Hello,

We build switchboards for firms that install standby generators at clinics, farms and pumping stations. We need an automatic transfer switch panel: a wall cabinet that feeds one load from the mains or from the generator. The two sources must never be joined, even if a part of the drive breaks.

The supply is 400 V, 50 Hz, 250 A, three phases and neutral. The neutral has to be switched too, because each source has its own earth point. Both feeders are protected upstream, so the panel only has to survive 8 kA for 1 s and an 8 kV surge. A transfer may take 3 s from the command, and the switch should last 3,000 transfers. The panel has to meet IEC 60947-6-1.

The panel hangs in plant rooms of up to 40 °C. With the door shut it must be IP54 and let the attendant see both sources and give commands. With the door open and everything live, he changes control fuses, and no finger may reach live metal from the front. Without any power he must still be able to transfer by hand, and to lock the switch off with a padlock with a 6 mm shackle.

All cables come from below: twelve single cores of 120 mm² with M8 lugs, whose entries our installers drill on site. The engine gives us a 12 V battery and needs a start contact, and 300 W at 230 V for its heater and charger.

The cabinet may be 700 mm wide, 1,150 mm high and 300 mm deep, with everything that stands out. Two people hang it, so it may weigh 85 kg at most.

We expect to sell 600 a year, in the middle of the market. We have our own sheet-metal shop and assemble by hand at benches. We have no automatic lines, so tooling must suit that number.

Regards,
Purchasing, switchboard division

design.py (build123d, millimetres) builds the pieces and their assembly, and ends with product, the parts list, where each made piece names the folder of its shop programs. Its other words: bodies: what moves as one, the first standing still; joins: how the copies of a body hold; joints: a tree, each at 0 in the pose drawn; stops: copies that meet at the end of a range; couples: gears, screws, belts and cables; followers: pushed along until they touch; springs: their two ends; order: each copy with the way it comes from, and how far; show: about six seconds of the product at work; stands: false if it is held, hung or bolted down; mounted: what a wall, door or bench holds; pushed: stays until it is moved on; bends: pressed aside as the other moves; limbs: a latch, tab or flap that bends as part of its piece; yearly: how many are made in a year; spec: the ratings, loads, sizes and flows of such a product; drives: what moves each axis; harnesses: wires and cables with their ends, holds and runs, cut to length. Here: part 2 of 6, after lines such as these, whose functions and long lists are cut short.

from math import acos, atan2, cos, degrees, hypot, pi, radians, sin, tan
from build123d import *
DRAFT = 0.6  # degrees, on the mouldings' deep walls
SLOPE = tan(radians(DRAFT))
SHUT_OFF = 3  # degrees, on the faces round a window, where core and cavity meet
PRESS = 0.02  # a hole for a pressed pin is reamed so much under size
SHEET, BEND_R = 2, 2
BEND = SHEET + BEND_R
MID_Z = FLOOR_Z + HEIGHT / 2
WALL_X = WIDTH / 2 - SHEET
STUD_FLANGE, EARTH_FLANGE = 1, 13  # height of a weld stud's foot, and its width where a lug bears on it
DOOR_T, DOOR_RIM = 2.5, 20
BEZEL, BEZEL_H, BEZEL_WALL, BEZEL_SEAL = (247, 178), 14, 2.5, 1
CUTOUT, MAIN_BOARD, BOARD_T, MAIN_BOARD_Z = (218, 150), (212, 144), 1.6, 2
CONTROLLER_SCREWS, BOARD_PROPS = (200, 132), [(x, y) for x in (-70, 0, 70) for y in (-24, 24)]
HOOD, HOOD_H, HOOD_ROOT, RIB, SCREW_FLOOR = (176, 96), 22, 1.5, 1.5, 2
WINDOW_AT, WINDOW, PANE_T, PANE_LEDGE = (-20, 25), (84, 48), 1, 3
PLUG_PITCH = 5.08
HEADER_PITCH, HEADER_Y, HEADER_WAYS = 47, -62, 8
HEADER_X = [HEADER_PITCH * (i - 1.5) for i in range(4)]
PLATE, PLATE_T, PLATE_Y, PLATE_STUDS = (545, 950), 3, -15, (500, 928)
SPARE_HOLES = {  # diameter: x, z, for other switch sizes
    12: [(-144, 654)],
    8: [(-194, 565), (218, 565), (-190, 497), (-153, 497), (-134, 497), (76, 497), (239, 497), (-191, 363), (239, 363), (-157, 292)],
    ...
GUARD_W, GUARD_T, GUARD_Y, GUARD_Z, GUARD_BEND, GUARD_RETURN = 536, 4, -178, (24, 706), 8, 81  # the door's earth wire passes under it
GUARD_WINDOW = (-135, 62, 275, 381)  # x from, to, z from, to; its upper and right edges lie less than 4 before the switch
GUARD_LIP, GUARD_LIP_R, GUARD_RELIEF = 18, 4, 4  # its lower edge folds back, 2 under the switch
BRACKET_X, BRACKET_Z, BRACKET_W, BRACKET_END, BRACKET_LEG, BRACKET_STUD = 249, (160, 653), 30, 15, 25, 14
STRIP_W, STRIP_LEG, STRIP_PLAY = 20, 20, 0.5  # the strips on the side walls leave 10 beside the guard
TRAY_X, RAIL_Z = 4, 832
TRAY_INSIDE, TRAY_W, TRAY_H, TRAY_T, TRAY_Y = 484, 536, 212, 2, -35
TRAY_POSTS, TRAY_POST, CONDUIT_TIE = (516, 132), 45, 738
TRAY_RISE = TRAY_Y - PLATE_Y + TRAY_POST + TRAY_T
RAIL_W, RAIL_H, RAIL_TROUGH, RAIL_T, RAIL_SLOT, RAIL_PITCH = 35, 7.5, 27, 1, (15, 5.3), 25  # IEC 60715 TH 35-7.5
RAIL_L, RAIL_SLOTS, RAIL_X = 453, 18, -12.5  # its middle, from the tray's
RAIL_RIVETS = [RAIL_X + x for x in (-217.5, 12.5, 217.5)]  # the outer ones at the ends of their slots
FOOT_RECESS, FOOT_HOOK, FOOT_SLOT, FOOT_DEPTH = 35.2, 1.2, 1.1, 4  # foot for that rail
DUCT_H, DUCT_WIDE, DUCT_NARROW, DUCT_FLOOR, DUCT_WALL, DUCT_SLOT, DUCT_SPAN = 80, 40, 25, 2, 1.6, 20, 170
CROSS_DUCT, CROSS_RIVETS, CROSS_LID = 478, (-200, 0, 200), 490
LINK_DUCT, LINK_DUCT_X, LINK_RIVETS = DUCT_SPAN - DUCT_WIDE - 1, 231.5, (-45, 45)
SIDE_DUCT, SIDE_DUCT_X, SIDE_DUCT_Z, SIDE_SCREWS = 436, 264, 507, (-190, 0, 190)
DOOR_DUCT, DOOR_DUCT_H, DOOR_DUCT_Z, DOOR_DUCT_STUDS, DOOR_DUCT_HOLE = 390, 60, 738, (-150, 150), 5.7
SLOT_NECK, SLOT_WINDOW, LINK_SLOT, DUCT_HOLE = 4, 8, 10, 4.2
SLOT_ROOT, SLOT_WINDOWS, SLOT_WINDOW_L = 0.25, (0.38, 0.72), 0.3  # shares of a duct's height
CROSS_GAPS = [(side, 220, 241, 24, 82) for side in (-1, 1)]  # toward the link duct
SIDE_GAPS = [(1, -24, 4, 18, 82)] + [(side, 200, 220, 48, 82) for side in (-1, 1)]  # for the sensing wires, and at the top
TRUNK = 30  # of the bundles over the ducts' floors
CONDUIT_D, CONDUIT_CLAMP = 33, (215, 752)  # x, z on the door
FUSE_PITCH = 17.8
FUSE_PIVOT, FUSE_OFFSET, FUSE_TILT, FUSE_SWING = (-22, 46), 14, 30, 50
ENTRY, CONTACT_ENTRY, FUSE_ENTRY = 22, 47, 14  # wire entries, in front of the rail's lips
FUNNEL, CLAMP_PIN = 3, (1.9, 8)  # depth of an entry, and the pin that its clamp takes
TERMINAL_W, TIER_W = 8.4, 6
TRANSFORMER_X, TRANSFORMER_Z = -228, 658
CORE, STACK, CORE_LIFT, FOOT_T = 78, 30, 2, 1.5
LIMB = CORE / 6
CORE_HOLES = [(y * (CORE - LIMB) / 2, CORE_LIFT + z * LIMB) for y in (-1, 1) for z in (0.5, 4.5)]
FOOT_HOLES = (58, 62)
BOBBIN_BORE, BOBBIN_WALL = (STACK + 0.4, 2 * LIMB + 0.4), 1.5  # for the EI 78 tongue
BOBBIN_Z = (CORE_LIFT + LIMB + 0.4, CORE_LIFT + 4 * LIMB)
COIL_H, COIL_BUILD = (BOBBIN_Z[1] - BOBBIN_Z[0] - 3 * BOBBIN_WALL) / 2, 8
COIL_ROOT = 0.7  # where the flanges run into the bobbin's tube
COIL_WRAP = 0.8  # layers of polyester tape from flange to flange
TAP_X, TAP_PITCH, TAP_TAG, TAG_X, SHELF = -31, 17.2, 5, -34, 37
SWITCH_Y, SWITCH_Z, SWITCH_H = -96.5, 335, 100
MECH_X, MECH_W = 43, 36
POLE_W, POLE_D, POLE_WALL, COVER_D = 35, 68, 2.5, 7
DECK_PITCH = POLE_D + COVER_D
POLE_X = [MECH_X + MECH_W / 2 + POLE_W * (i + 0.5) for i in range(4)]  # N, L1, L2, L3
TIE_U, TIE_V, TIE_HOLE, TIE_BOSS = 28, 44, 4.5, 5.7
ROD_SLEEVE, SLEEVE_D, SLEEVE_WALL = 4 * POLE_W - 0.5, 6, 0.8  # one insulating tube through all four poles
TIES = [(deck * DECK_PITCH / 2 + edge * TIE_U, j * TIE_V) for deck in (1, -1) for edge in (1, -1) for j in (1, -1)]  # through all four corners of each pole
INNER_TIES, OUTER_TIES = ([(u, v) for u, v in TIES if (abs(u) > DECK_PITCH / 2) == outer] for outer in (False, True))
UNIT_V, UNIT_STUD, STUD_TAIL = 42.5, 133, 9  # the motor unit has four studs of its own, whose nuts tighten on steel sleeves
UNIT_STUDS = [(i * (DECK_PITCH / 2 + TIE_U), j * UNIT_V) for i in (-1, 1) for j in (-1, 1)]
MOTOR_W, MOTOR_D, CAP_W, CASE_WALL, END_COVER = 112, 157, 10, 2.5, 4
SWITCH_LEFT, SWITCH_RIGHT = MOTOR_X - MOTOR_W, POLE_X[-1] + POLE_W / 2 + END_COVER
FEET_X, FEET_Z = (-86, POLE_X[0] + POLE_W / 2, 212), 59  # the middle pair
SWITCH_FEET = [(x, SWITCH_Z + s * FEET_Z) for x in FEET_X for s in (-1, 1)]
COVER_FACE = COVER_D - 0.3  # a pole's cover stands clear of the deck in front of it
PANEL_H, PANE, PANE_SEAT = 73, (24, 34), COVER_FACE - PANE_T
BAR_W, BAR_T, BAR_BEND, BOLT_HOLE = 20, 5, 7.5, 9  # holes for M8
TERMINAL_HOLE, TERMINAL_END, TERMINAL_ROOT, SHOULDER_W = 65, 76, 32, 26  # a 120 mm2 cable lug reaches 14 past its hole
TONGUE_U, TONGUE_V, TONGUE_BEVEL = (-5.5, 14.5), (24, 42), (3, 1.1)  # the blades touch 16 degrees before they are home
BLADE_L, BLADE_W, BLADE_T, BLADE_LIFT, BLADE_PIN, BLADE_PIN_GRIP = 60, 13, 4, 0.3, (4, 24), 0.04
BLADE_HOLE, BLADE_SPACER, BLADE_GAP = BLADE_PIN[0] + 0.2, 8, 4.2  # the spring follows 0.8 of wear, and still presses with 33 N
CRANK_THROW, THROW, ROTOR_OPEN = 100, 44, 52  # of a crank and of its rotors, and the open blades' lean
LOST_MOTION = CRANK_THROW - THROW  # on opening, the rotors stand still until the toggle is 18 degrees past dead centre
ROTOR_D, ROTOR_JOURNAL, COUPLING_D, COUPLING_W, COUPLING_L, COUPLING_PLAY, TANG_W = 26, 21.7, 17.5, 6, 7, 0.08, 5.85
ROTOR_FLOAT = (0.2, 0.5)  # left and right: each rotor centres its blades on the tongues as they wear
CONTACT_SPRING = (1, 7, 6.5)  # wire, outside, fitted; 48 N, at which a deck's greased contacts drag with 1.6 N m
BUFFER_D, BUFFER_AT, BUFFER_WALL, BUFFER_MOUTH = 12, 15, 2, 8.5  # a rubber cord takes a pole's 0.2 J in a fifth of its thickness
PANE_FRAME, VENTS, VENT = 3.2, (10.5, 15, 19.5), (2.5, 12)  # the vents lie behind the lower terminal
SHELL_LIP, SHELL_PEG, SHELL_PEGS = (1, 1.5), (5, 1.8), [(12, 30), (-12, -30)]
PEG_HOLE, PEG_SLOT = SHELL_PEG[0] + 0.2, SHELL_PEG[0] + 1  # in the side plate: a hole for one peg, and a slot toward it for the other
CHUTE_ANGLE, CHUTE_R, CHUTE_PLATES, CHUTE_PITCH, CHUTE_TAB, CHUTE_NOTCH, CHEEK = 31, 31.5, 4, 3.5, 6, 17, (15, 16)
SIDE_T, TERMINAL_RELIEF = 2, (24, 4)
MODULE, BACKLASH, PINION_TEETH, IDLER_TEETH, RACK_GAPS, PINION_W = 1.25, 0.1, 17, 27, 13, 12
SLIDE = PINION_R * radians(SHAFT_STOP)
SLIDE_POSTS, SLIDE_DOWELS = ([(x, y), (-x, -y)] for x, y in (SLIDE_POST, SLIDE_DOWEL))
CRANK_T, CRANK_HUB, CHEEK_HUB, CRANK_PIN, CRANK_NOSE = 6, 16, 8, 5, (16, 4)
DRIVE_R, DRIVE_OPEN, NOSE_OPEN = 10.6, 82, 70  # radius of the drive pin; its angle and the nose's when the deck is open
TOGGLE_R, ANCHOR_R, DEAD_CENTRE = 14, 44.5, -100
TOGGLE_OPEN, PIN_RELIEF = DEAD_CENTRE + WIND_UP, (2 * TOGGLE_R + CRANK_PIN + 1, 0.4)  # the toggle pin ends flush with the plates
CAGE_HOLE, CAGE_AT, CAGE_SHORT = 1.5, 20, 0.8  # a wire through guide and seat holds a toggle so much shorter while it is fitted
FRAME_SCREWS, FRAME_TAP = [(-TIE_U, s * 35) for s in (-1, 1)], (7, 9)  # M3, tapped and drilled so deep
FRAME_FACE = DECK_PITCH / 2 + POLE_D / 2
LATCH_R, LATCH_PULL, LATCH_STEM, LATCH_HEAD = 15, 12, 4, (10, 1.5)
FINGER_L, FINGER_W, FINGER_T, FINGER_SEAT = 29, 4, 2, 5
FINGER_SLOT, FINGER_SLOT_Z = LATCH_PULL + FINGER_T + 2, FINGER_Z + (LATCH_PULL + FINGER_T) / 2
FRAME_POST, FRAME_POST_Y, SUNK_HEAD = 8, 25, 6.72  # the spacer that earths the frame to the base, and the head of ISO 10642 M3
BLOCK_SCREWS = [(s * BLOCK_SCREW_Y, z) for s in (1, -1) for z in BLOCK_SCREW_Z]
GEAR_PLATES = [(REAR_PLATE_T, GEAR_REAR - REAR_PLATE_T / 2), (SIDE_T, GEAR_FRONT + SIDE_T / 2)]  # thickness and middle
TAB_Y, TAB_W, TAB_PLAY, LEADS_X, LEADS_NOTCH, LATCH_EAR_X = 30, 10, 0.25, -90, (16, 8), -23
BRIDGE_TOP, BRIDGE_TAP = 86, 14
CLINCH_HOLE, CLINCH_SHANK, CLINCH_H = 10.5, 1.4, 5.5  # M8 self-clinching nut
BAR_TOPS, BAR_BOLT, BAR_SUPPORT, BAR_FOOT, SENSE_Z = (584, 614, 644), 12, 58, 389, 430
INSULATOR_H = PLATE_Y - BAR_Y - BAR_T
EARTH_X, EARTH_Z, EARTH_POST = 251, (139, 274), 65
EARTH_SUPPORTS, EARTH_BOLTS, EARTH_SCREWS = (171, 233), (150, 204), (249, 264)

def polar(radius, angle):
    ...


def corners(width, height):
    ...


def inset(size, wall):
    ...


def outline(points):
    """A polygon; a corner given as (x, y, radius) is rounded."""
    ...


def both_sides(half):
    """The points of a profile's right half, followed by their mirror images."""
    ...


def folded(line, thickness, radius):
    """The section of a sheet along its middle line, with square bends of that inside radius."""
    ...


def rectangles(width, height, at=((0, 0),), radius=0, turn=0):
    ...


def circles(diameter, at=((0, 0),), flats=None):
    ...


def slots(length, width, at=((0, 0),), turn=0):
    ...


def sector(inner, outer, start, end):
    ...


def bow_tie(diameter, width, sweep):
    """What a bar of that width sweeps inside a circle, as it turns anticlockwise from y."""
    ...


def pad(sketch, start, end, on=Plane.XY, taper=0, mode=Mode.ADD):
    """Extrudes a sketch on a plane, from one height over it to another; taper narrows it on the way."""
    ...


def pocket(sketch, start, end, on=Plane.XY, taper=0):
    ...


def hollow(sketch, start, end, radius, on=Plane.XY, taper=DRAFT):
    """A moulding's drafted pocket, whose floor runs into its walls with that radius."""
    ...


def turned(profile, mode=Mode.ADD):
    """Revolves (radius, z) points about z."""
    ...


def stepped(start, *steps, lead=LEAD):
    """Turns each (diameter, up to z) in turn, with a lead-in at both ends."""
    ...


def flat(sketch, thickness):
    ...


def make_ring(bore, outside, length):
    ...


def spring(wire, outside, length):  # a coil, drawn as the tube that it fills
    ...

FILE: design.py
def make_controller_cover():
    """Its flange clamps the door from inside, its rim locates in the cutout, and its props back the keys; local z points into the cabinet."""
    reach, ceiling = DOOR_T + MAIN_BOARD_Z, HOOD_H - BEZEL_WALL
    with BuildPart() as cover:
        pad(rectangles(*inset(CUTOUT, -7), radius=4), 0, BEZEL_WALL)
        pad(rectangles(*inset(CUTOUT, 0.2), radius=2.5), 0, -1.2)
        pocket(rectangles(*inset(CUTOUT, 0.2 + RIB), radius=1), 0, -1.2)
        pad(rectangles(*HOOD, radius=6), BEZEL_WALL, HOOD_H, taper=2)
        fillet(cover.edges().group_by(Axis.Z)[-1], 3)
        pocket(rectangles(*inset(HOOD, BEZEL_WALL), radius=3.5), 0, ceiling, taper=2)
        fillet(cover.edges().filter_by_position(Axis.Z, ceiling - 0.01, ceiling + 0.01), 1)
        for z, radius in ((BEZEL_WALL, HOOD_ROOT), (0, HOOD_ROOT + BEZEL_WALL)):
            flange = cover.faces().filter_by(Axis.Z).filter_by_position(Axis.Z, z - 0.01, z + 0.01).sort_by(SortBy.AREA)[-1]
            fillet(flange.inner_wires().edges(), radius)
        for turn in (0, 90):
            pad(rectangles(7, RIB, BOARD_PROPS, turn=turn), ceiling, -reach, taper=DRAFT)
        pad(circles(10, corners(*CONTROLLER_SCREWS)), 0, -reach, taper=2)
        pocket(circles(6.6, corners(*CONTROLLER_SCREWS)), BEZEL_WALL, SCREW_FLOOR - reach, taper=2)
        pocket(circles(3.2, corners(*CONTROLLER_SCREWS)), -reach, 0)
        pocket(rectangles(HEADER_WAYS * PLUG_PITCH + 4, 12, [(x, HEADER_Y) for x in HEADER_X], 1), 0, BEZEL_WALL)
    return cover.part


# ---------------------------------------------------------------- plate, guard, tray, ducts

def make_mounting_plate():
    tapped = {
        4: [(SIDE_DUCT_X, SIDE_DUCT_Z + z) for z in SIDE_SCREWS] + [(TRANSFORMER_X + x, TRANSFORMER_Z + z) for x, z in corners(*FOOT_HOLES)],
        5: SWITCH_FEET,
        6: [(TRAY_X + x, RAIL_Z + z) for x, z in corners(*TRAY_POSTS)] + [(EARTH_X, z) for z in EARTH_SUPPORTS],
    }
    plain = {6.6: [(x, top - BAR_SUPPORT) for x, top in zip(POLE_X[1:], BAR_TOPS)], 9: [(x, MID_Z + z) for x, z in corners(*PLATE_STUDS)]}
    with BuildPart() as plate:
        pad(rectangles(*PLATE, radius=3), -PLATE_T, 0)
        for holes in (tapped, plain, SPARE_HOLES):
            for d, places in holes.items():
                with Locations(*[(x, z - MID_Z) for x, z in places]):
                    Hole(d / 2)
    return plate.part


def make_guard():
    """Clear sheet, its top folded back under the lower duct and its window's lip under the switch; the origin is the middle of its lower edge."""
    top, (x0, x1, z0, z1) = GUARD_Z[1] - GUARD_Z[0] - GUARD_T / 2, GUARD_WINDOW
    root, lip, high = (z - GUARD_Z[0] for z in (z0 - GUARD_RELIEF, z0 + GUARD_LIP_R + GUARD_T / 2, z1))
    with BuildPart() as guard:
        pad(folded([(0, GUARD_T / 2), (top, GUARD_T / 2), (top, GUARD_T - GUARD_RETURN)], GUARD_T, GUARD_BEND), -GUARD_W / 2, GUARD_W / 2, Plane.YZ)
        pocket(rectangles(x1 - x0, high - root, [((x0 + x1) / 2, (root + high) / 2)], 3), 0, GUARD_T)
        pad(folded([(root, GUARD_T / 2), (lip, GUARD_T / 2), (lip, -GUARD_LIP)], GUARD_T, GUARD_LIP_R), x0 + GUARD_RELIEF, x1 - GUARD_RELIEF, Plane.YZ)
        pocket(circles(7, [(s * BRACKET_X, z - GUARD_Z[0]) for s in (-1, 1) for z in BRACKET_Z]), 0, GUARD_T)
    return guard.part


def make_guard_bracket():
    """The origin is on the guard's stud; the short leg lies on the side wall."""
    wall = WALL_X - BRACKET_X
    with BuildPart() as bracket:
        pad(folded([(-BRACKET_END, -SHEET / 2), (wall - SHEET / 2, -SHEET / 2), (wall - SHEET / 2, BRACKET_LEG)], SHEET, BEND_R), -BRACKET_W / 2, BRACKET_W / 2, Plane.XZ)
        fillet(bracket.edges().filter_by(Axis.Z).group_by(Axis.X)[0], 3)
        Hole(6 / 2)
        pocket(circles(8, [(0, BRACKET_STUD)]), wall - SHEET, wall, Plane.YZ)
    return bracket.part


def make_right_strip():
    """Narrows the gap between guard and wall, and folds back beside the guard's top. It is clamped on two brackets; the origin is on the wall, level with the guard's lower edge."""
    high, mid, web = GUARD_Z[1] - GUARD_Z[0], STRIP_PLAY + SHEET / 2, -1.5 * SHEET
    with BuildPart() as strip:
        pad(folded([(-STRIP_W, mid), (web, mid), (web, STRIP_LEG)], SHEET, BEND_R), 0, 2 * BEND - high, Plane.XZ)
        pad(folded([(high - 3 * BEND, mid), (high - SHEET / 2, mid), (high - SHEET / 2, GUARD_T - GUARD_RETURN)], SHEET, BEND_R), -STRIP_W, -SHEET - BEND, Plane.YZ)
        pocket(circles(6.6, [(z - GUARD_Z[0], BRACKET_STUD) for z in BRACKET_Z]), -2 * SHEET, -SHEET, Plane.YZ)
    return strip.part


def make_left_strip():
    with BuildPart() as strip:
        mirror(make_right_strip(), Plane.YZ)
    return strip.part


def make_tray():
    mid = TRAY_T / 2
    with BuildPart() as tray:
        side = [(TRAY_W / 2, TRAY_RISE - mid), (TRAY_INSIDE / 2 + mid, TRAY_RISE - mid), (TRAY_INSIDE / 2 + mid, -mid)]
        pad(folded(both_sides(side), TRAY_T, TRAY_T), -TRAY_H / 2, TRAY_H / 2, Plane.XZ)
        with Locations(*corners(*TRAY_POSTS)):
            Hole(6.6 / 2)
        with Locations(*[(x, s * DUCT_SPAN / 2) for x in CROSS_RIVETS for s in (-1, 1)], *[(LINK_DUCT_X - TRAY_X, y) for y in LINK_RIVETS], *[(x, 0) for x in RAIL_RIVETS]):
            Hole(4.1 / 2)
        pocket(slots(7, 3, [(TRAY_W / 2 - 6, CONDUIT_TIE - RAIL_Z)], 90), 0, TRAY_RISE)  # for the conduit's tie
    return tray.part


def make_rail():
    mid = RAIL_T / 2
    with BuildPart() as rail:
        side = [(RAIL_W / 2, RAIL_H - mid), (RAIL_TROUGH / 2 - mid, RAIL_H - mid), (RAIL_TROUGH / 2 - mid, mid)]
        pad(folded(both_sides(side), RAIL_T, 0.8), -RAIL_L / 2, RAIL_L / 2, Plane.YZ)
        pocket(slots(*RAIL_SLOT, [(RAIL_PITCH * (i - (RAIL_SLOTS - 1) / 2), 0) for i in range(RAIL_SLOTS)]), 0, RAIL_T)
    return rail.part


def slot_places(length, pitch):
    count = int(length / pitch)
    return [pitch * (i - (count - 1) / 2) for i in range(count)]


def duct_section(width, height):
    w, h = width / 2, height
    return both_sides([(w, 0), (w, h - 10), (w - 1.8, h - 8), (w - 1.8, h - 4.5), (w - 1.3, h - 4.5), (w - 1.3, h - 3), (w - 2, h - 1.5), (w - 1.8 - DUCT_WALL, h - 1.5),
                       (w - 1.8 - DUCT_WALL, h - 8.6), (w - DUCT_WALL, h - 10.6), (w - DUCT_WALL, DUCT_FLOOR)])


def lid_section(width):
    w = width / 2
    return both_sides([(w - 0.6, 0), (w, -0.6), (w, -7.5), (w - 1, -7.5), (w - 1.75, -5.5), (w - 1.75, -4.6), (w - 1.25, -4.6), (w - 1.25, -1.5)])


def duct(length, width, height, holes, pitch=DUCT_SLOT, gaps=(), bore=DUCT_HOLE):
    """Slotted trunking along x, with a bead for the lid. At the wide pitch, a slot has two windows, whose necks keep the wires in."""
    with BuildPart() as trunking:
        pad(outline(duct_section(width, height)), -length / 2, length / 2, Plane.YZ)
        with BuildSketch(Plane.XZ), Locations(*[(x, 0) for x in slot_places(length, pitch)]):
            with Locations((0, height)):
                SlotOverall(2 * (1 - SLOT_ROOT) * height, SLOT_NECK, 90)
            if pitch == DUCT_SLOT:
                with Locations(*[(0, share * height) for share in SLOT_WINDOWS]):
                    SlotOverall(SLOT_WINDOW_L * height, SLOT_WINDOW, 90)
        extrude(amount=width / 2, both=True, mode=Mode.SUBTRACT)
        for side, x0, x1, z0, z1 in gaps:
            pocket(rectangles(x1 - x0, z1 - z0, [((x0 + x1) / 2, (z0 + z1) / 2)], 1.5), 0, -side * width, Plane.XZ)
        pocket(circles(bore, [(x, 0) for x in holes]), 0, DUCT_FLOOR)
    return trunking.part


def lid(length, width):
    with BuildPart() as cover:
        pad(outline(lid_section(width)), -length / 2, length / 2, Plane.YZ)
    return cover.part


def make_cross_duct():
    return duct(CROSS_DUCT, DUCT_WIDE, DUCT_H, CROSS_RIVETS, gaps=CROSS_GAPS)


def make_link_duct():
    return duct(LINK_DUCT, DUCT_NARROW, DUCT_H, LINK_RIVETS, LINK_SLOT)


def make_side_duct():
    return duct(SIDE_DUCT, DUCT_NARROW, DUCT_H, SIDE_SCREWS, gaps=SIDE_GAPS)


def make_door_duct():
    return duct(DOOR_DUCT, DUCT_WIDE, DOOR_DUCT_H, DOOR_DUCT_STUDS, bore=DOOR_DUCT_HOLE)


def make_cross_lid():
    return lid(CROSS_LID, DUCT_WIDE)


def make_link_lid():
    return lid(LINK_DUCT, DUCT_NARROW)


def make_side_lid():
    return lid(SIDE_DUCT, DUCT_NARROW)


def make_door_lid():
    return lid(DOOR_DUCT, DUCT_WIDE)


def make_conduit_clamp():
    with BuildPart() as clamp:
        pad(circles(CONDUIT_D + 5, [(0, TRUNK)]), -5, 5, Plane.XZ)
        pad(rectangles(16, 10), 0, TRUNK)
        pocket(circles(CONDUIT_D, [(0, TRUNK)]), -5, 5, Plane.XZ)
        pocket(circles(4), 0, 11)
        pocket(circles(6), 0, 2 * STUD_FLANGE)
    return clamp.part


# ---------------------------------------------------------------- bought devices on the rail: z = 0 is the front of its lips

def rail_body(width, profile):
    """A device's side profile, from its lower edge over the front to its upper edge, on a foot for the TH 35 rail."""
    r, hook = FOOT_RECESS / 2, RAIL_W / 2 - FOOT_HOOK
    foot = [(r, -FOOT_DEPTH), (hook, -FOOT_SLOT - 0.6), (hook, -FOOT_SLOT), (r, -FOOT_SLOT), (r, 0)]
    pad(outline([(profile[0][0], -FOOT_DEPTH), *profile, (profile[-1][0], -FOOT_DEPTH), *both_sides(foot)]), -width / 2, width / 2, Plane.YZ)


def clamp_screws(at, face, d):
    """Sunk screw heads in a device's front."""
    pocket(circles(d, at), face - 3, face)
    pad(circles(d - 1.2, at), face - 3, face - 1.5)
    pocket(rectangles(d - 2, 0.8, at), face - 2.5, face)


def wire_entries(at, y, d):
    """Blind holes at (x, z) in the upper or lower face that lies at y."""
    for bore, depth in ((d, FUNNEL), (CLAMP_PIN[0], FUNNEL + CLAMP_PIN[1] + 0.5)):
        pocket(circles(bore, at), -y, -y + (depth if y > 0 else -depth), Plane.XZ)


def make_pin_terminal(d, reach):
    """Its sleeve stands that far out of a wire entry, whose mouth is at z = 0."""
    with BuildPart() as terminal:
        stepped(-FUNNEL - CLAMP_PIN[1], (CLAMP_PIN[0], -FUNNEL), (4, 0.5), (d, reach))
        pocket(circles(d - 1.2), reach - 3, reach)
    return terminal.part


FUSE_PLANE = Plane.YZ.shift_origin((0, *FUSE_PIVOT))


def make_fuse_holder():
    with BuildPart() as holder:
        rail_body(FUSE_PITCH - 0.2, [(-38.5, 44, 1), (-24.5, 44), (-24.5, 58), (20, 58, 1), (22, 52), (37.5, 52, 1)])
        pocket(sector(0, 28.4, -135, 90), -7, 7, FUSE_PLANE)
        pad(rectangles(2.3, 30, [(-37.35, 25)]), -7, 7, Plane.YZ)
        pocket(rectangles(6, 18, [(-2, 6.6)]), -7, 7, FUSE_PLANE)
        pocket(circles(3.1), -8.2, 8.2, FUSE_PLANE)
        clamp_screws([(0, 30)], 52, 7.5)
        clamp_screws([(0, -31.5)], 44, 7.5)
        wire_entries([(0, ENTRY)], 37.5, 7)
        wire_entries([(0, FUSE_ENTRY)], -38.5, 7)
    return holder.part


def make_fuse_carrier():
    """It tips forward about x, and the cartridge slides out of its pocket."""
    with BuildPart() as carrier:
        pad(sector(0, 28, -133, 90), -6.8, 6.8, Plane.YZ)
        pad(rectangles(42, 44, [(7, -8)]), -6.8, 6.8, Plane.YZ, mode=Mode.INTERSECT)
        pad(circles(3), -8, 8, Plane.YZ)
        pad(rectangles(FUSE_PITCH - 0.8, 29, [(0, 13.5)]), 12.2, 15.5)
        pocket(rectangles(13.5, 18, [(0, 15.5)]), 14.5, 15.5)
        pocket(circles(10.5), -19, 30, Plane(FUSE_SEAT))
    return carrier.part


FUSE_SEAT = Pos(0, *polar(FUSE_OFFSET, FUSE_TILT - 90)) * Rot(FUSE_TILT - 90, 0, 0)


def make_fuse():  # IEC 60269 10 x 38
    with BuildPart() as fuse:
        turned([(0, -19), (5.15, -19), (5.15, -9), (4.9, -9), (4.9, 9), (5.15, 9), (5.15, 19), (0, 19)])
    return fuse.part


def make_relay_socket():
    with BuildPart() as socket:
        rail_body(15.8, [(-41, 30), (-31, 30), (-31, 38), (7, 38), (7, 58), (19, 58), (19, 46), (28, 46), (28, 32), (38, 32)])
        for y, face in ((-36, 30), (13, 58), (23.5, 46), (33, 32)):
            clamp_screws([(-4, y), (4, y)], face, 5.5)
        for y in (-41, 38):
            wire_entries([(-4, ENTRY), (4, ENTRY)], y, 5.5)
    return socket.part


def make_relay():
    with BuildPart() as relay:
        pad(rectangles(12.7, 29, [(0, -8)], 0.8), 38, 71)
        pad(rectangles(10, 11, [(0, 0)], 0.8), 71, 73)
        pocket(rectangles(8, 9, [(0, -15)]), 70.4, 71)
    return relay.part


def make_relay_clip():
    with BuildPart() as clip:
        pad(outline([(-22.5, 38), (-22.5, 74), (-34, 74, 2), (-34, 70), (-26, 66), (-26, 38)]), -7.5, 7.5, Plane.YZ)
    return clip.part


CONTACTOR_POLES = [10.5 * (i - 1.5) for i in range(4)]


def make_contactor_relay():
    with BuildPart() as contactor:
        rail_body(45, [(-38, 62), (-36, 68), (-21, 68), (-21, 77, 1), (19, 77, 1), (19, 68), (32, 68), (32, 60), (37, 60)])
        clamp_screws([(x, y) for x in CONTACTOR_POLES for y in (-27, 25)], 68, 7.5)
        for y in (-38, 37):
            wire_entries([(x, CONTACT_ENTRY) for x in CONTACTOR_POLES] + [(CONTACTOR_POLES[0], ENTRY)], y, 7)
        pocket(rectangles(7.5, 8, [(x, -2) for x in CONTACTOR_POLES]), 75, 77)
        pad(rectangles(6, 6, [(x, -10) for x in CONTACTOR_POLES]), 77, 78.5)
        pocket(rectangles(38, 6, [(0, 12.5)]), 76.4, 77)
        pocket(rectangles(20, 5.5, [(9, -17)]), 76.4, 77)
    return contactor.part


def make_terminal_block():
    with BuildPart() as block:
        rail_body(TERMINAL_W, [(-22, 32), (-17, 36), (-17, 42), (17, 42), (17, 36), (22, 32)])
        clamp_screws([(0, -10.5), (0, 10.5)], 42, 5.5)
        pocket(rectangles(TERMINAL_W - 2, 3, [(0, -3.5), (0, 3.5)]), 36, 42)
        pocket(rectangles(TERMINAL_W - 3, 3, [(0, -19.5), (0, 19.5)]), 31.5, 36)  # seats for markers
        for y in (-22, 22):
            wire_entries([(0, ENTRY)], y, 5.5)
    return block.part


def make_tier_terminal():
    with BuildPart() as block:
        rail_body(TIER_W, [(-30, 32), (-16, 32), (-16, 56), (16, 56), (16, 32), (30, 32)])
        clamp_screws([(0, -7), (0, 7)], 56, 4.4)
        clamp_screws([(0, -23), (0, 23)], 32, 4.4)
        pocket(rectangles(TIER_W - 2, 4), 50, 56)
        for s in (-1, 1):
            wire_entries([(0, ENTRY)], 30 * s, 4.4)
            wire_entries([(0, CONTACT_ENTRY)], 16 * s, 4.4)
    return block.part


def make_end_stop():
    with BuildPart() as stop:
        rail_body(6.4, [(-22, 30), (-17, 36), (17, 36), (22, 30)])
        clamp_screws([(0, 0)], 36, 4.8)
    return stop.part


# ---------------------------------------------------------------- transformer: z = 0 is the plate

def make_e_stack():
    with BuildPart() as core:
        pad(rectangles(CORE, 4 * LIMB, [(0, CORE_LIFT + 3 * LIMB)]), -STACK / 2, STACK / 2, Plane.YZ)
        pocket(rectangles(LIMB, 3 * LIMB, [(s * 1.5 * LIMB, CORE_LIFT + 2.5 * LIMB) for s in (-1, 1)]), -STACK, STACK, Plane.YZ)
        pocket(circles(4.5, CORE_HOLES), -STACK, STACK, Plane.YZ)
    return core.part


def make_i_stack():
    with BuildPart() as yoke:
        pad(rectangles(CORE, LIMB, [(0, CORE_LIFT + LIMB / 2)]), -STACK / 2, STACK / 2, Plane.YZ)
        pocket(circles(4.5, CORE_HOLES), -STACK, STACK, Plane.YZ)
    return yoke.part


def make_bobbin():
    """Two chambers; the top flange carries a shelf for the terminals, and a slotted one that stays empty."""
    (w, h), (z0, z1) = BOBBIN_BORE, BOBBIN_Z
    x, y, edge = w / 2 + BOBBIN_WALL, h / 2 + BOBBIN_WALL, 2 * LIMB - 0.3
    with BuildPart() as bobbin:
        pad(outline(both_sides([(x - y * SLOPE, -y, 1.5), (x, 0), (x - y * SLOPE, y, 1.5)])), z0, z1)
        for k, reach in enumerate((STACK / 2 + LIMB, STACK / 2 + LIMB, SHELF)):
            z = z0 + k * (COIL_H + BOBBIN_WALL)
            low, high = z + edge * SLOPE * (k > 0), z + BOBBIN_WALL - edge * SLOPE * (k < 2)
            pad(outline([(0, z), (edge, low), (edge, high), (0, z + BOBBIN_WALL), (-edge, high), (-edge, low)]), -reach, reach, Plane.YZ)
        on_tube = bobbin.edges().filter_by_position(Axis.X, -x - 0.01, x + 0.01).filter_by_position(Axis.Y, -y - 0.01, y + 0.01).filter_by_position(Axis.Z, z0 + 1, z1 - 1)
        fillet(on_tube.filter_by(Axis.Z, reverse=True), COIL_ROOT)
        pad(rectangles(20, 2 * edge, [(s * (SHELF - 10), 0) for s in (-1, 1)]), z1, z1 + 2)
        pad(rectangles(2, 2 * edge, [(SHELF - 19, 0)]), z1 + 2, z1 + 10, taper=DRAFT)
        for end in (z0, z1):
            pocket(rectangles(*inset(BOBBIN_BORE, (z0 - z1) / 2 * SLOPE)), end, (z0 + z1) / 2, taper=DRAFT)
        pocket(slots(9, 4, [(26, 10.5 * (i - 1.5)) for i in range(4)]), z1 + 2, z1 - BOBBIN_WALL, taper=DRAFT)
        pocket(circles(2.42, [(TAG_X, TAP_PITCH * i + pin) for i in (-1, 0, 1) for pin in (-4, 4)]), z1 - BOBBIN_WALL, z1 + 2)
    return bobbin.part


def winding(start=0, end=COIL_BUILD):
    """What fills a chamber of the bobbin, from one height over its floor to another."""
    floor = inset(BOBBIN_BORE, -BOBBIN_WALL)
    with BuildPart() as coil:
        pad(rectangles(*inset(floor, -end), radius=1.5 + end), 0, COIL_H)
        pocket(rectangles(*inset(floor, -start), radius=1.5 + start), 0, COIL_H)
        if not start:
            fillet([edge for face in coil.faces().filter_by(Axis.Z) for edge in face.inner_wires().edges()], COIL_ROOT)
    return coil.part


def make_primary_winding():
    return winding()


def make_secondary_winding():
    return winding()


def make_coil_wrap():
    return winding(COIL_BUILD, COIL_BUILD + COIL_WRAP)


def make_transformer_foot():
    x = (STACK + FOOT_T) / 2
    with BuildPart() as foot:
        pad(folded([(x, CORE_LIFT + 5 * LIMB), (x, FOOT_T / 2), (FOOT_HOLES[0] / 2 + 7, FOOT_T / 2)], FOOT_T, FOOT_T), -CORE / 2, CORE / 2, Plane.XZ)
        pocket(rectangles(4 * LIMB + 2, 5 * LIMB, [(0, CORE_LIFT + 3.5 * LIMB - 1)], 1), 0, STACK, Plane.YZ)
        pocket(circles(4.5, CORE_HOLES), 0, STACK, Plane.YZ)
        pocket(circles(4.8, corners(*FOOT_HOLES)), 0, FOOT_T)
    return foot.part


def make_transformer_terminal():
    with BuildPart() as block:
        pad(outline([(-11, 0), (13, 0), (13, 12), (8, 16), (-7, 16), (-11, 12)]), 0.2 - TAP_PITCH / 2, TAP_PITCH / 2 - 0.2, Plane.XZ)
        pad(circles(2.5, [(TAG_X - TAP_X, y) for y in (-4, 4)]), -TAP_TAG, 0)
        clamp_screws([(0, -4), (0, 4)], 16, 5)
        pocket(circles(4.5, [(-4, 6), (4, 6)]), -11, -8, Plane.YZ)
    return block.part


# ---------------------------------------------------------------- bars

def make_bridge():
    """Joins the upper terminals of both decks; the origin is between its bolts."""
    leg, top = DECK_PITCH / 2 - BAR_T, BRIDGE_TOP - TERMINAL_HOLE
    with BuildPart() as bridge:
        pad(folded(both_sides([(leg, BAR_FOOT - SWITCH_Z - TERMINAL_HOLE), (leg, top - BAR_T / 2)]), BAR_T, BAR_BEND), -BAR_W / 2, BAR_W / 2)
        pocket(circles(CLINCH_HOLE), -DECK_PITCH, DECK_PITCH, Plane.YZ)
        pocket(circles(4, [(-BRIDGE_TAP, 0), (BRIDGE_TAP, 0)]), 0, -top, Plane.XZ)
    return bridge.part


def load_bar(top):
    with BuildPart() as bar:
        pad(rectangles(BAR_W, top - BAR_FOOT, [(0, (top - BAR_FOOT) / 2)], 1), -BAR_T, 0)
        for d, z in ((BOLT_HOLE, SWITCH_Z + TERMINAL_HOLE), (4, SENSE_Z), (6.6, top - BAR_SUPPORT), (BOLT_HOLE, top - BAR_BOLT)):
            with Locations((0, z - BAR_FOOT)):
                Hole(d / 2)
    return bar.part


def make_short_bar():
    return load_bar(BAR_TOPS[0])


def make_middle_bar():
    return load_bar(BAR_TOPS[1])


def make_long_bar():
    return load_bar(BAR_TOPS[2])


def make_insulator():
    """A brass insert in each end; two sheds lengthen the creepage."""
    h = INSULATOR_H
    foot = [(0, 10), (3.5, 10), (3.5, 0), (9, 0), (9, 12, 1), (6.5, 12.5, 1), (6.5, 16, 1), (9.5, 16.5, 0.8), (9.5, 18.5, 0.8), (6.5, 19, 1)]
    with BuildPart() as insulator:
        turned(foot + [(p[0], h - p[1], *p[2:]) for p in reversed(foot)])
    return insulator.part


def make_earth_bar():
    low, high = EARTH_Z
    with BuildPart() as bar:
        pad(rectangles(BAR_W, high - low, [(0, (high - low) / 2)], 1), 0, BAR_T)
        for d, heights in ((6.6, EARTH_SUPPORTS), (BOLT_HOLE, EARTH_BOLTS), (4, EARTH_SCREWS)):
            with Locations(*[(0, z - low) for z in heights]):
                Hole(d / 2)
    return bar.part


# ---------------------------------------------------------------- poles: local z is the rotor's axis

CHUTES = [Rot(0, 0, 90 + CHUTE_ANGLE + turn) * Pos(CHUTE_R, 0) for turn in (0, 180)]
CHUTE_ROWS = [CHUTE_PITCH * (k - (CHUTE_PLATES - 1) / 2) for k in range(CHUTE_PLATES)]
POLE_ROOM = POLE_W / 2 - POLE_WALL
SHELL_NOTCHES = corners(20, SWITCH_H)  # terminal shrouds clip into them
BUFFERS = [Rot(0, 0, lean) * Pos((BLADE_W + BUFFER_D) / 2 + 0.1, v) for lean, v in ((ROTOR_OPEN - THROW, BUFFER_AT), (ROTOR_OPEN, -BUFFER_AT))]  # shut and open


def chamber(grown=0):
    """The inside of a pole's wall, which passes within the tie rods' bosses."""
    u, v = (size / 2 + grown for size in inset((POLE_D, SWITCH_H), POLE_WALL))
    boss = TIE_BOSS - grown
    upper = [(u, TIE_V - boss), (TIE_U - boss, TIE_V - boss, boss), (TIE_U - boss, v)]
    return outline(both_sides([(p[0], -p[1], *p[2:]) for p in reversed(upper)] + upper))


def shell_seam(play=0):
    """The band round the inner edge of a pole's wall in which its halves overlap."""
    with BuildSketch(mode=Mode.PRIVATE) as band:
        add(chamber(SHELL_LIP[0] + play))
        add(chamber(-play), mode=Mode.SUBTRACT)
    return band.sketch


def shell_rims(side=1):
    """The leaning rims round a half shell's terminals, vents and window, on that side of the parting."""
    top = SWITCH_H / 2
    pad(rectangles(BAR_T + 6, 2, [(0, -top), (0, top)]), 0, side * SHOULDER_W / 2, taper=SHUT_OFF)
    pad(rectangles(VENTS[2] - VENTS[0] + VENT[0] + 4, 2, [(VENTS[1], -top)]), 0, side * (VENT[1] / 2 + 2), taper=SHUT_OFF)
    pad(rectangles(PANE_FRAME + 1, PANE[1] + 5, [((1 - POLE_D - PANE_FRAME) / 2, 0)]), 0, side * (PANE[0] / 2 + 2), taper=SHUT_OFF)


def half_shell(lipped):
    """Half a pole's housing, parted through the terminals. One half has a lip in the other's rebate, which keeps the arc's gas in, and holes for the next pole's pegs.
    A pane in the slots of both closes the window, so that the gas leaves only by the vents."""
    top, front, side, lip = SWITCH_H / 2, -POLE_D / 2, POLE_W / 2, SHELL_LIP[1]
    inner_v = top - POLE_WALL
    slits, upper_vent, vents = rectangles(BAR_T + 0.3, 8, [(0, -top), (0, top)]), rectangles(6, 8, [(-17, top)]), rectangles(VENT[0], 8, [(u, -top) for u in VENTS])
    window = rectangles(8, PANE[1] - 6, [(front, 0)])
    with BuildPart(mode=Mode.PRIVATE) as shell:
        pad(rectangles(POLE_D, SWITCH_H), 0, side, taper=DRAFT)
        hollow(chamber(), 0, POLE_ROOM, 0.7)
        pocket(circles(SLEEVE_D + 0.6, corners(2 * TIE_U, 2 * TIE_V)), 0, side, taper=DRAFT)
        pocket(circles(ROTOR_JOURNAL + 0.3), POLE_ROOM, POLE_W)
        if lipped:
            pad(shell_seam(), 0, -lip)
            for gap in (slits, upper_vent, vents, window):
                pocket(gap, 0, -lip)
            pad(circles(SHELL_PEG[0] + 3, SHELL_PEGS), POLE_ROOM, POLE_ROOM - 1.5)
            pocket(circles(SHELL_PEG[0] + 0.1, SHELL_PEGS), side, side - SHELL_PEG[1] - 0.2)
        else:
            pocket(shell_seam(0.1), 0, lip + 0.1)
            pad(circles(SHELL_PEG[0], SHELL_PEGS), side, side + SHELL_PEG[1])
            pocket(circles(PIN_RELIEF[0]), side, side - PIN_RELIEF[1])
        for s in (-1, 1):
            seat = inner_v - TERMINAL_ROOT
            pad(rectangles(BAR_T + 4.4, seat + 3, [(0, s * (inner_v - seat / 2 - 0.6))]), POLE_ROOM, 8, taper=DRAFT)  # the terminal's seat
            pocket(rectangles(BAR_T + 0.3, seat + 0.3, [(0, s * (inner_v - seat / 2))]), 0, SHOULDER_W / 2 + 0.1, taper=DRAFT)
            hook = [(0.5, 0), (-COVER_FACE, 0), (-COVER_FACE, 0.8), (1.4 - COVER_D, 1.5), (1.4 - COVER_D, 1), (0.5, 1)]
            pad(outline([(front + u, s * (top - v)) for u, v in hook]), 0, 2.5)
        shell_rims()
        pocket(slits, 0, BAR_W / 2 + 0.1, taper=DRAFT)
        pocket(upper_vent, 0, 1)
        pocket(rectangles(2.5, 1.6, [(front + 2.5, top)]), 0, 1)  # a screwdriver goes in here to lift the cover's hook
        pocket(vents, 0, VENT[1] / 2, taper=DRAFT)
        pocket(rectangles(5, 2, SHELL_NOTCHES), side, side - 3)
        pocket(rectangles(PANE_T + 0.3, PANE[1] + 0.4, [(front - PANE_T / 2, 0)]), 0, PANE[0] / 2 + 0.1, taper=DRAFT)
        pocket(window, 0, PANE[0] / 2 - 3, taper=DRAFT)
        for chute in CHUTES:  # pockets for the arc chutes
            pad(rectangles(CHEEK[0] + 3, CHEEK[1] + 3, [chute]), POLE_ROOM - 1, POLE_ROOM)
            pocket(rectangles(CHEEK[0] + 0.2, CHEEK[1] + 0.2, [chute]), POLE_ROOM - 1, POLE_ROOM)
        pad(circles(BUFFER_D + 2 * BUFFER_WALL, BUFFERS), POLE_ROOM, BAR_T / 2 + 0.5, taper=DRAFT)  # the buffers' sockets, open toward blades and rotor
        pocket(rectangles(BUFFER_D, 1.5 * BUFFER_D, [buffer * Pos(-BUFFER_D / 2, 0) for buffer in BUFFERS]), 0, BUFFER_MOUTH, taper=DRAFT)
        for room in (circles(BUFFER_D + 0.35, BUFFERS), circles(ROTOR_D + 4)):
            pocket(room, 0, POLE_ROOM, taper=DRAFT)
    return shell.part


def make_right_shell():
    return half_shell(lipped=True)


def make_left_shell():
    with BuildPart() as shell:
        mirror(half_shell(lipped=False), Plane.XY)
    return shell.part


def make_pole_cover():
    """Snaps on the front of a pole; local z points forward."""
    with BuildPart() as cover:
        pad(rectangles(POLE_W - 0.3, SWITCH_H), 0, COVER_FACE - 0.5, taper=DRAFT)
        pad(rectangles(POLE_W - 0.6, PANEL_H - 10), COVER_FACE - 0.5, COVER_FACE)
        hollow(rectangles(POLE_W - 4.3, SWITCH_H - 4, radius=1), 0, COVER_D - 2.6, 0.7)
        pad(rectangles(9, 3, [(0, s * (SWITCH_H / 2 - 2)) for s in (-1, 1)], 1), COVER_D - 2.6, 0, taper=DRAFT)  # behind the hooks' seats
        pocket(rectangles(PANE[0] - 4, PANE[1] - 4, radius=1), 0, COVER_D)
        pocket(rectangles(PANE[0] + 0.3, PANE[1] + 0.3, radius=1), PANE_SEAT, COVER_D)
        ends = [(0, -SWITCH_H / 2), (0, SWITCH_H / 2)]
        pocket(rectangles(5.6, 2.4, ends), COVER_D, 0, taper=DRAFT)
        pocket(rectangles(5.6, 4.4, ends), COVER_D - 1.5, COVER_D)
    return cover.part


def make_pole_pane():
    return flat(rectangles(*PANE, radius=1), PANE_T)


def make_blade_buffer():
    return flat(circles(BUFFER_D), 2 * POLE_ROOM)


def tube(length):
    return make_ring(SLEEVE_D - 2 * SLEEVE_WALL, SLEEVE_D, length)


def make_rod_sleeve():
    return tube(ROD_SLEEVE)


def make_terminal():
    """Its shoulders lie behind the housing's wall, and its slot takes the tongue."""
    wall = SWITCH_H / 2 - POLE_WALL
    with BuildPart() as terminal:
        half = [(BAR_T / 2 + 0.05, TONGUE_V[1]), (BAR_T / 2 + 0.05, TERMINAL_ROOT, 1), (SHOULDER_W / 2, TERMINAL_ROOT, 1.5), (SHOULDER_W / 2, wall, 1), (BAR_W / 2, wall), (BAR_W / 2, TERMINAL_END, 2.5)]
        pad(outline(both_sides(half)), -BAR_T / 2, BAR_T / 2)
        with Locations((0, TERMINAL_HOLE)):
            Hole(BOLT_HOLE / 2)
    return terminal.part


def make_contact_tongue():
    """The fixed contact, bevelled where the blades run on, and coated with contact grease."""
    (u0, u1), (ramp, rise), t = TONGUE_U, TONGUE_BEVEL, BAR_T / 2
    with BuildPart() as tongue:
        pad(outline([(u1, -t), (u1, t), (u0 + ramp, t), (u0, t - rise), (u0, rise - t), (u0 + ramp, -t)]), -TONGUE_V[0], -TONGUE_V[1], Plane.XZ)
    return tongue.part


def make_contact_blade():
    with BuildPart() as blade:
        pad(circles(BLADE_L, flats=BLADE_W), 0, BLADE_T)
        fillet(blade.edges().filter_by(Axis.Z), 2)
        Hole(BLADE_HOLE / 2)
    return blade.part


def make_blade_spacer():  # off the tongues the blades close on it
    return make_ring(BLADE_HOLE, BLADE_SPACER, BLADE_GAP)


def make_contact_spring():
    return spring(*CONTACT_SPRING)


BLADE_FACE = BAR_T / 2 + BLADE_T
SPRING_FACE, PIN_FLOOR = BLADE_FACE + CONTACT_SPRING[2], -BLADE_FACE - 2


def coupling(play=0):
    """The socket in which a crank's tang has its lost motion; with play, the spigot that fills it."""
    return bow_tie(COUPLING_D - play, COUPLING_W + COUPLING_PLAY - play, LOST_MOTION)

def make_rotor():
    """The blades pass through its window, whose shoulders limit their lift. Its socket takes the crank's tang, or the spigot of its neighbour on the left."""
    end, face, r, j = POLE_W / 2 - 0.05, POLE_W / 2 - ROTOR_FLOAT[1], ROTOR_D / 2, ROTOR_JOURNAL / 2
    with BuildPart() as rotor:
        grooves = [(j, 4.8, 0.5), (r, 5), (r, 8.2), (j, 8.4, 0.5), (j, 12.6, 0.5), (r, 12.8)]  # they lengthen the creepage
        left, right = ([*grooves, (r, POLE_ROOM - play), (j, POLE_ROOM - play), (j, z), (0, z)] for play, z in zip(ROTOR_FLOAT, (end, face)))
        turned([(p[0], -p[1], *p[2:]) for p in reversed(left)] + right)
        pad(coupling(COUPLING_PLAY), face, face + COUPLING_L, taper=DRAFT)
        pocket(coupling(), -end, COUPLING_L - end, taper=DRAFT)
        for s in (-1, 1):
            for width, roof in ((BLADE_W + 0.1, BLADE_FACE + BLADE_LIFT), (CONTACT_SPRING[1] + 0.6, SPRING_FACE)):
                window = rectangles(width + 2 * r * SLOPE, BLADE_FACE + roof + 2 * r * SLOPE, [(0, (roof - BLADE_FACE) / 2)])
                pocket(window, s * r, 0, Plane.XZ, DRAFT)
        pocket(circles(BLADE_PIN[0] - BLADE_PIN_GRIP), PIN_FLOOR, end)
        pocket(circles(BLADE_PIN[0] + 0.3), end + COUPLING_L, PIN_FLOOR + BLADE_PIN[1], taper=DRAFT)
        pocket(circles(3.4, [polar(7.5, turn) for turn in (10, 190)]), end, BLADE_FACE + 2.5, taper=DRAFT)
        pocket(circles(2.6, [polar(7.5, LOST_MOTION / 2 + turn) for turn in (0, 180)]), -end, COUPLING_L - end, taper=DRAFT)
        pocket(circles(2.6, [polar(6, LOST_MOTION / 2 + turn + side) for turn in (90, 270) for side in (-22, 22)]), end + COUPLING_L, SPRING_FACE + 1.5, taper=DRAFT)
    return rotor.part


def make_arc_plate():
    """Local x points away from the rotor; the blades pass through the notch."""
    x, w, tab, notch = CHEEK[0] / 2, POLE_ROOM - 1, CHUTE_TAB / 2, CHUTE_NOTCH / 2
    with BuildPart() as plate:
        half = [(2.5, 0, 0.5), (-0.5, 3, 0.5), (-0.5, notch, 1), (-x, notch, 0.5), (-x, w, 0.5), (-tab, w), (-tab, w + 1, 0.3), (tab, w + 1, 0.3), (tab, w), (x, w, 0.5)]
        pad(outline(half + [(p[0], -p[1], *p[2:]) for p in half[:0:-1]]), -0.5, 0.5)
    return plate.part


def make_chute_cheek():
    with BuildPart() as cheek:
        pad(rectangles(*CHEEK, radius=5), 0, 1)
        pocket(rectangles(CHUTE_TAB - 0.08, 0.92, [(0, y) for y in CHUTE_ROWS]), 0, 1)
    return cheek.part


AUX_SCREWS = [(0, -22), (0, 22)]
DECKS = [(DECK_PITCH / 2, 0), (-DECK_PITCH / 2, 0)]


def make_end_cover():
    """Ribbed on the side toward the poles; its inserts take the auxiliary switches."""
    size, middle = (2 * DECK_PITCH, SWITCH_H), [(-COVER_D / 2, 0)]
    inserts = [(u, v) for u, _ in DECKS for _, v in AUX_SCREWS]
    with BuildPart() as cover:
        pad(rectangles(*size, middle, 2), 0, END_COVER, taper=DRAFT)
        with BuildSketch():
            add(rectangles(*inset(size, POLE_WALL), middle, 1))
            for land in (rectangles(22, 12, TIES, 2), circles(ROTOR_JOURNAL + 6, DECKS), circles(9, inserts), rectangles(RIB, SWITCH_H, DECKS + [(0, 0)]), rectangles(3 * DECK_PITCH, RIB, AUX_SCREWS + [(0, 0)])):
                add(land, mode=Mode.SUBTRACT)
        extrude(amount=END_COVER - POLE_WALL, mode=Mode.SUBTRACT)
        pocket(circles(TIE_HOLE, TIES), 0, END_COVER)
        pocket(circles(ROTOR_JOURNAL + 1, DECKS), 0, END_COVER)
        pocket(circles(4, inserts), 0, END_COVER)
    return cover.part


def make_auxiliary_switch():
    """Its wires are pushed in from above, and freed by the buttons beside them."""
    with BuildPart() as block:
        pad(rectangles(34, 60, radius=2), 0, 18)
        pocket(circles(ROTOR_JOURNAL + 0.2), 0, 10)
        with Locations(*[(u, v, 18) for u, v in AUX_SCREWS]):
            CounterBoreHole(1.7, 3.2, 9.5)
        wire_entries([(-7, 9), (7, 9)], 30, 5.5)
        pad(rectangles(3, 4, [(-12.5, 9), (12.5, 9)]), -30, -31.5, Plane.XZ)
    return block.part


def make_auxiliary_spindle():
    with BuildPart() as spindle:
        pad(circles(ROTOR_JOURNAL), -END_COVER, 9.9)
        pocket(coupling(), -END_COVER, COUPLING_L - END_COVER, taper=DRAFT)
    return spindle.part


def switch_angle(side, end, foot_x, bolts_v):
    """An angle under the switch, on that side of the motor unit's joint: its upstand takes the rearmost rods or studs, its ears two screws. The origin is on the plate, under the main shaft."""
    upstand, rod = end + side * SHEET / 2 - MECH_X, PLATE_Y - SWITCH_Y - TIES[0][0]
    x, edge, root = foot_x - MECH_X, SWITCH_H / 2 + 1, upstand - 5 * side
    tip, inner = x + 7 * side, root - 10 * side
    with BuildPart() as angle:
        pad(folded([((side - MECH_W) / 2, SHEET / 2), (upstand, SHEET / 2), (upstand, rod + 7)], SHEET, BEND_R), -edge, edge, Plane.XZ)
        for s in (-1, 1):
            pad(outline([(inner, s * edge), (root, s * edge), (root, s * (edge + SHEET)), (tip, s * (edge + SHEET), 2), (tip, s * (FEET_Z + 6), 2), (inner, s * (FEET_Z + 6), 2)]), 0, SHEET)
        pocket(circles(5.5, [(x, -FEET_Z), (x, FEET_Z)]), 0, SHEET)
        pocket(circles(TIE_HOLE, [(-bolts_v, rod), (bolts_v, rod)]), upstand - SHEET, upstand + SHEET, Plane.YZ)
    return angle.part


def make_switch_base():
    """Carries mechanism and poles on four screws of its own."""
    x = FEET_X[1] - MECH_X
    with BuildPart() as base:
        add(switch_angle(1, SWITCH_RIGHT, FEET_X[2], TIE_V))
        pad(rectangles(16, 2 * (FEET_Z + 6), [(x, 0)], 2), 0, SHEET)
        pocket(circles(5.5, [(x, -FEET_Z), (x, FEET_Z)]), 0, SHEET)
        with Locations(Location((0, FRAME_POST_Y, 0), (180, 0, 0))):
            CounterSinkHole(3.4 / 2, SUNK_HEAD / 2, SHEET, 90)
    return base.part


def make_motor_foot():
    """It comes off with the end cap, while the poles stay clamped and cabled."""
    return switch_angle(-1, SWITCH_LEFT, FEET_X[0], UNIT_V)


# ---------------------------------------------------------------- mechanism, drawn for the front deck; the rear deck's is turned half round

HALVES = [Rot(0, 0, turn) * Pos(-DECK_PITCH / 2, 0) for turn in (180, 0)]
DRIVE_PIN, TOGGLE_PIN, ANCHOR = polar(DRIVE_R, DRIVE_OPEN), polar(TOGGLE_R, TOGGLE_OPEN), polar(ANCHOR_R, DEAD_CENTRE)
TOGGLE_L = hypot(TOGGLE_PIN[0] - ANCHOR[0], TOGGLE_PIN[1] - ANCHOR[1])
GUIDE_CAGE_AT = TOGGLE_L - CAGE_SHORT - CAGE_AT
TOGGLE_WAY, TOGGLE_WAY_SHUT = (degrees(atan2(y - ANCHOR[1], x - ANCHOR[0])) for x, y in (TOGGLE_PIN, polar(TOGGLE_R, TOGGLE_OPEN - CRANK_THROW)))


def bearing_plate(hub, anchor):
    """Bearings of the cranks and seats of the anchor pins; the ends of its slots stop the slide and the toggle pins."""
    play = 0.3
    with BuildPart() as plate:
        with BuildSketch():
            Rectangle(2 * FRAME_FACE, SWITCH_H)
            with Locations(*HALVES):
                Circle(hub / 2, mode=Mode.SUBTRACT)
                half = CRANK_THROW / 2 - degrees(play / TOGGLE_R)
                SlotArc(Edge.make_three_point_arc(*[polar(TOGGLE_R, TOGGLE_OPEN - CRANK_THROW / 2 + k * half) for k in (-1, 0, 1)]), CRANK_PIN + 2 * play, mode=Mode.SUBTRACT)
                with Locations(ANCHOR):
                    Circle(anchor / 2, mode=Mode.SUBTRACT)
        extrude(amount=SIDE_T)
        pocket(slots(2 * SLIDE + 4, 4.2, SLIDE_POSTS, 90), 0, SIDE_T)
        pocket(rectangles(*TERMINAL_RELIEF, corners(DECK_PITCH, SWITCH_H), 1), 0, SIDE_T)  # leaves 8 of air to the neutral terminals
        pocket(rectangles(FINGER_SLOT, FINGER_W + 0.4, [(-FINGER_SLOT_Z, LATCH_R)], 0.5), 0, SIDE_T)
    return plate.part


def in_both_decks(spots, z=0):
    return [half * Pos(x, y, z) for half in HALVES for x, y in spots]


def make_side_plate():
    """On the right: it locates the neutral poles by their pegs."""
    u, v = SHELL_PEGS[0]
    with BuildPart() as plate:
        add(bearing_plate(CRANK_HUB, CRANK_PIN - PRESS))
        pocket(circles(TIE_HOLE, TIES), 0, SIDE_T)
        pocket(circles(PEG_HOLE, in_both_decks(SHELL_PEGS[1:])), 0, SIDE_T)
        pocket(slots(PEG_SLOT, PEG_HOLE, in_both_decks(SHELL_PEGS[:1]), degrees(atan2(v, u))), 0, SIDE_T)
        with Locations(*in_both_decks(FRAME_SCREWS, SIDE_T)):
            CounterSinkHole(3.4 / 2, SUNK_HEAD / 2, SIDE_T, 90)
    return plate.part


def make_cheek_plate():
    """On the left: the idler reaches through its window, and the toggles' caging wires are drawn through two holes.
    The gear plates' tabs stand in its slots, which locate the drive and take the idler's thrust."""
    with BuildPart() as plate:
        add(bearing_plate(CHEEK_HUB, CRANK_PIN + 0.1))
        pocket(rectangles(PINION_W, 34, radius=1), 0, SIDE_T)
        pocket(circles(TIE_HOLE, UNIT_STUDS), 0, SIDE_T)
        pocket(circles(4, INNER_TIES + [(-z, y) for y, z in BLOCK_SCREWS]), 0, SIDE_T)
        for thick, z in GEAR_PLATES:
            pocket(rectangles(thick + TAB_PLAY, TAB_W + TAB_PLAY, [(-z, TAB_Y)]), 0, SIDE_T)
        pocket(circles(5, [anchor * Pos(polar(CAGE_AT, TOGGLE_WAY)) for anchor in in_both_decks([ANCHOR])]), 0, SIDE_T)
        with Locations(*[screw * Rot(180, 0, 0) for screw in in_both_decks(FRAME_SCREWS)]):
            CounterSinkHole(3.4 / 2, SUNK_HEAD / 2, SIDE_T, 90)
    return plate.part
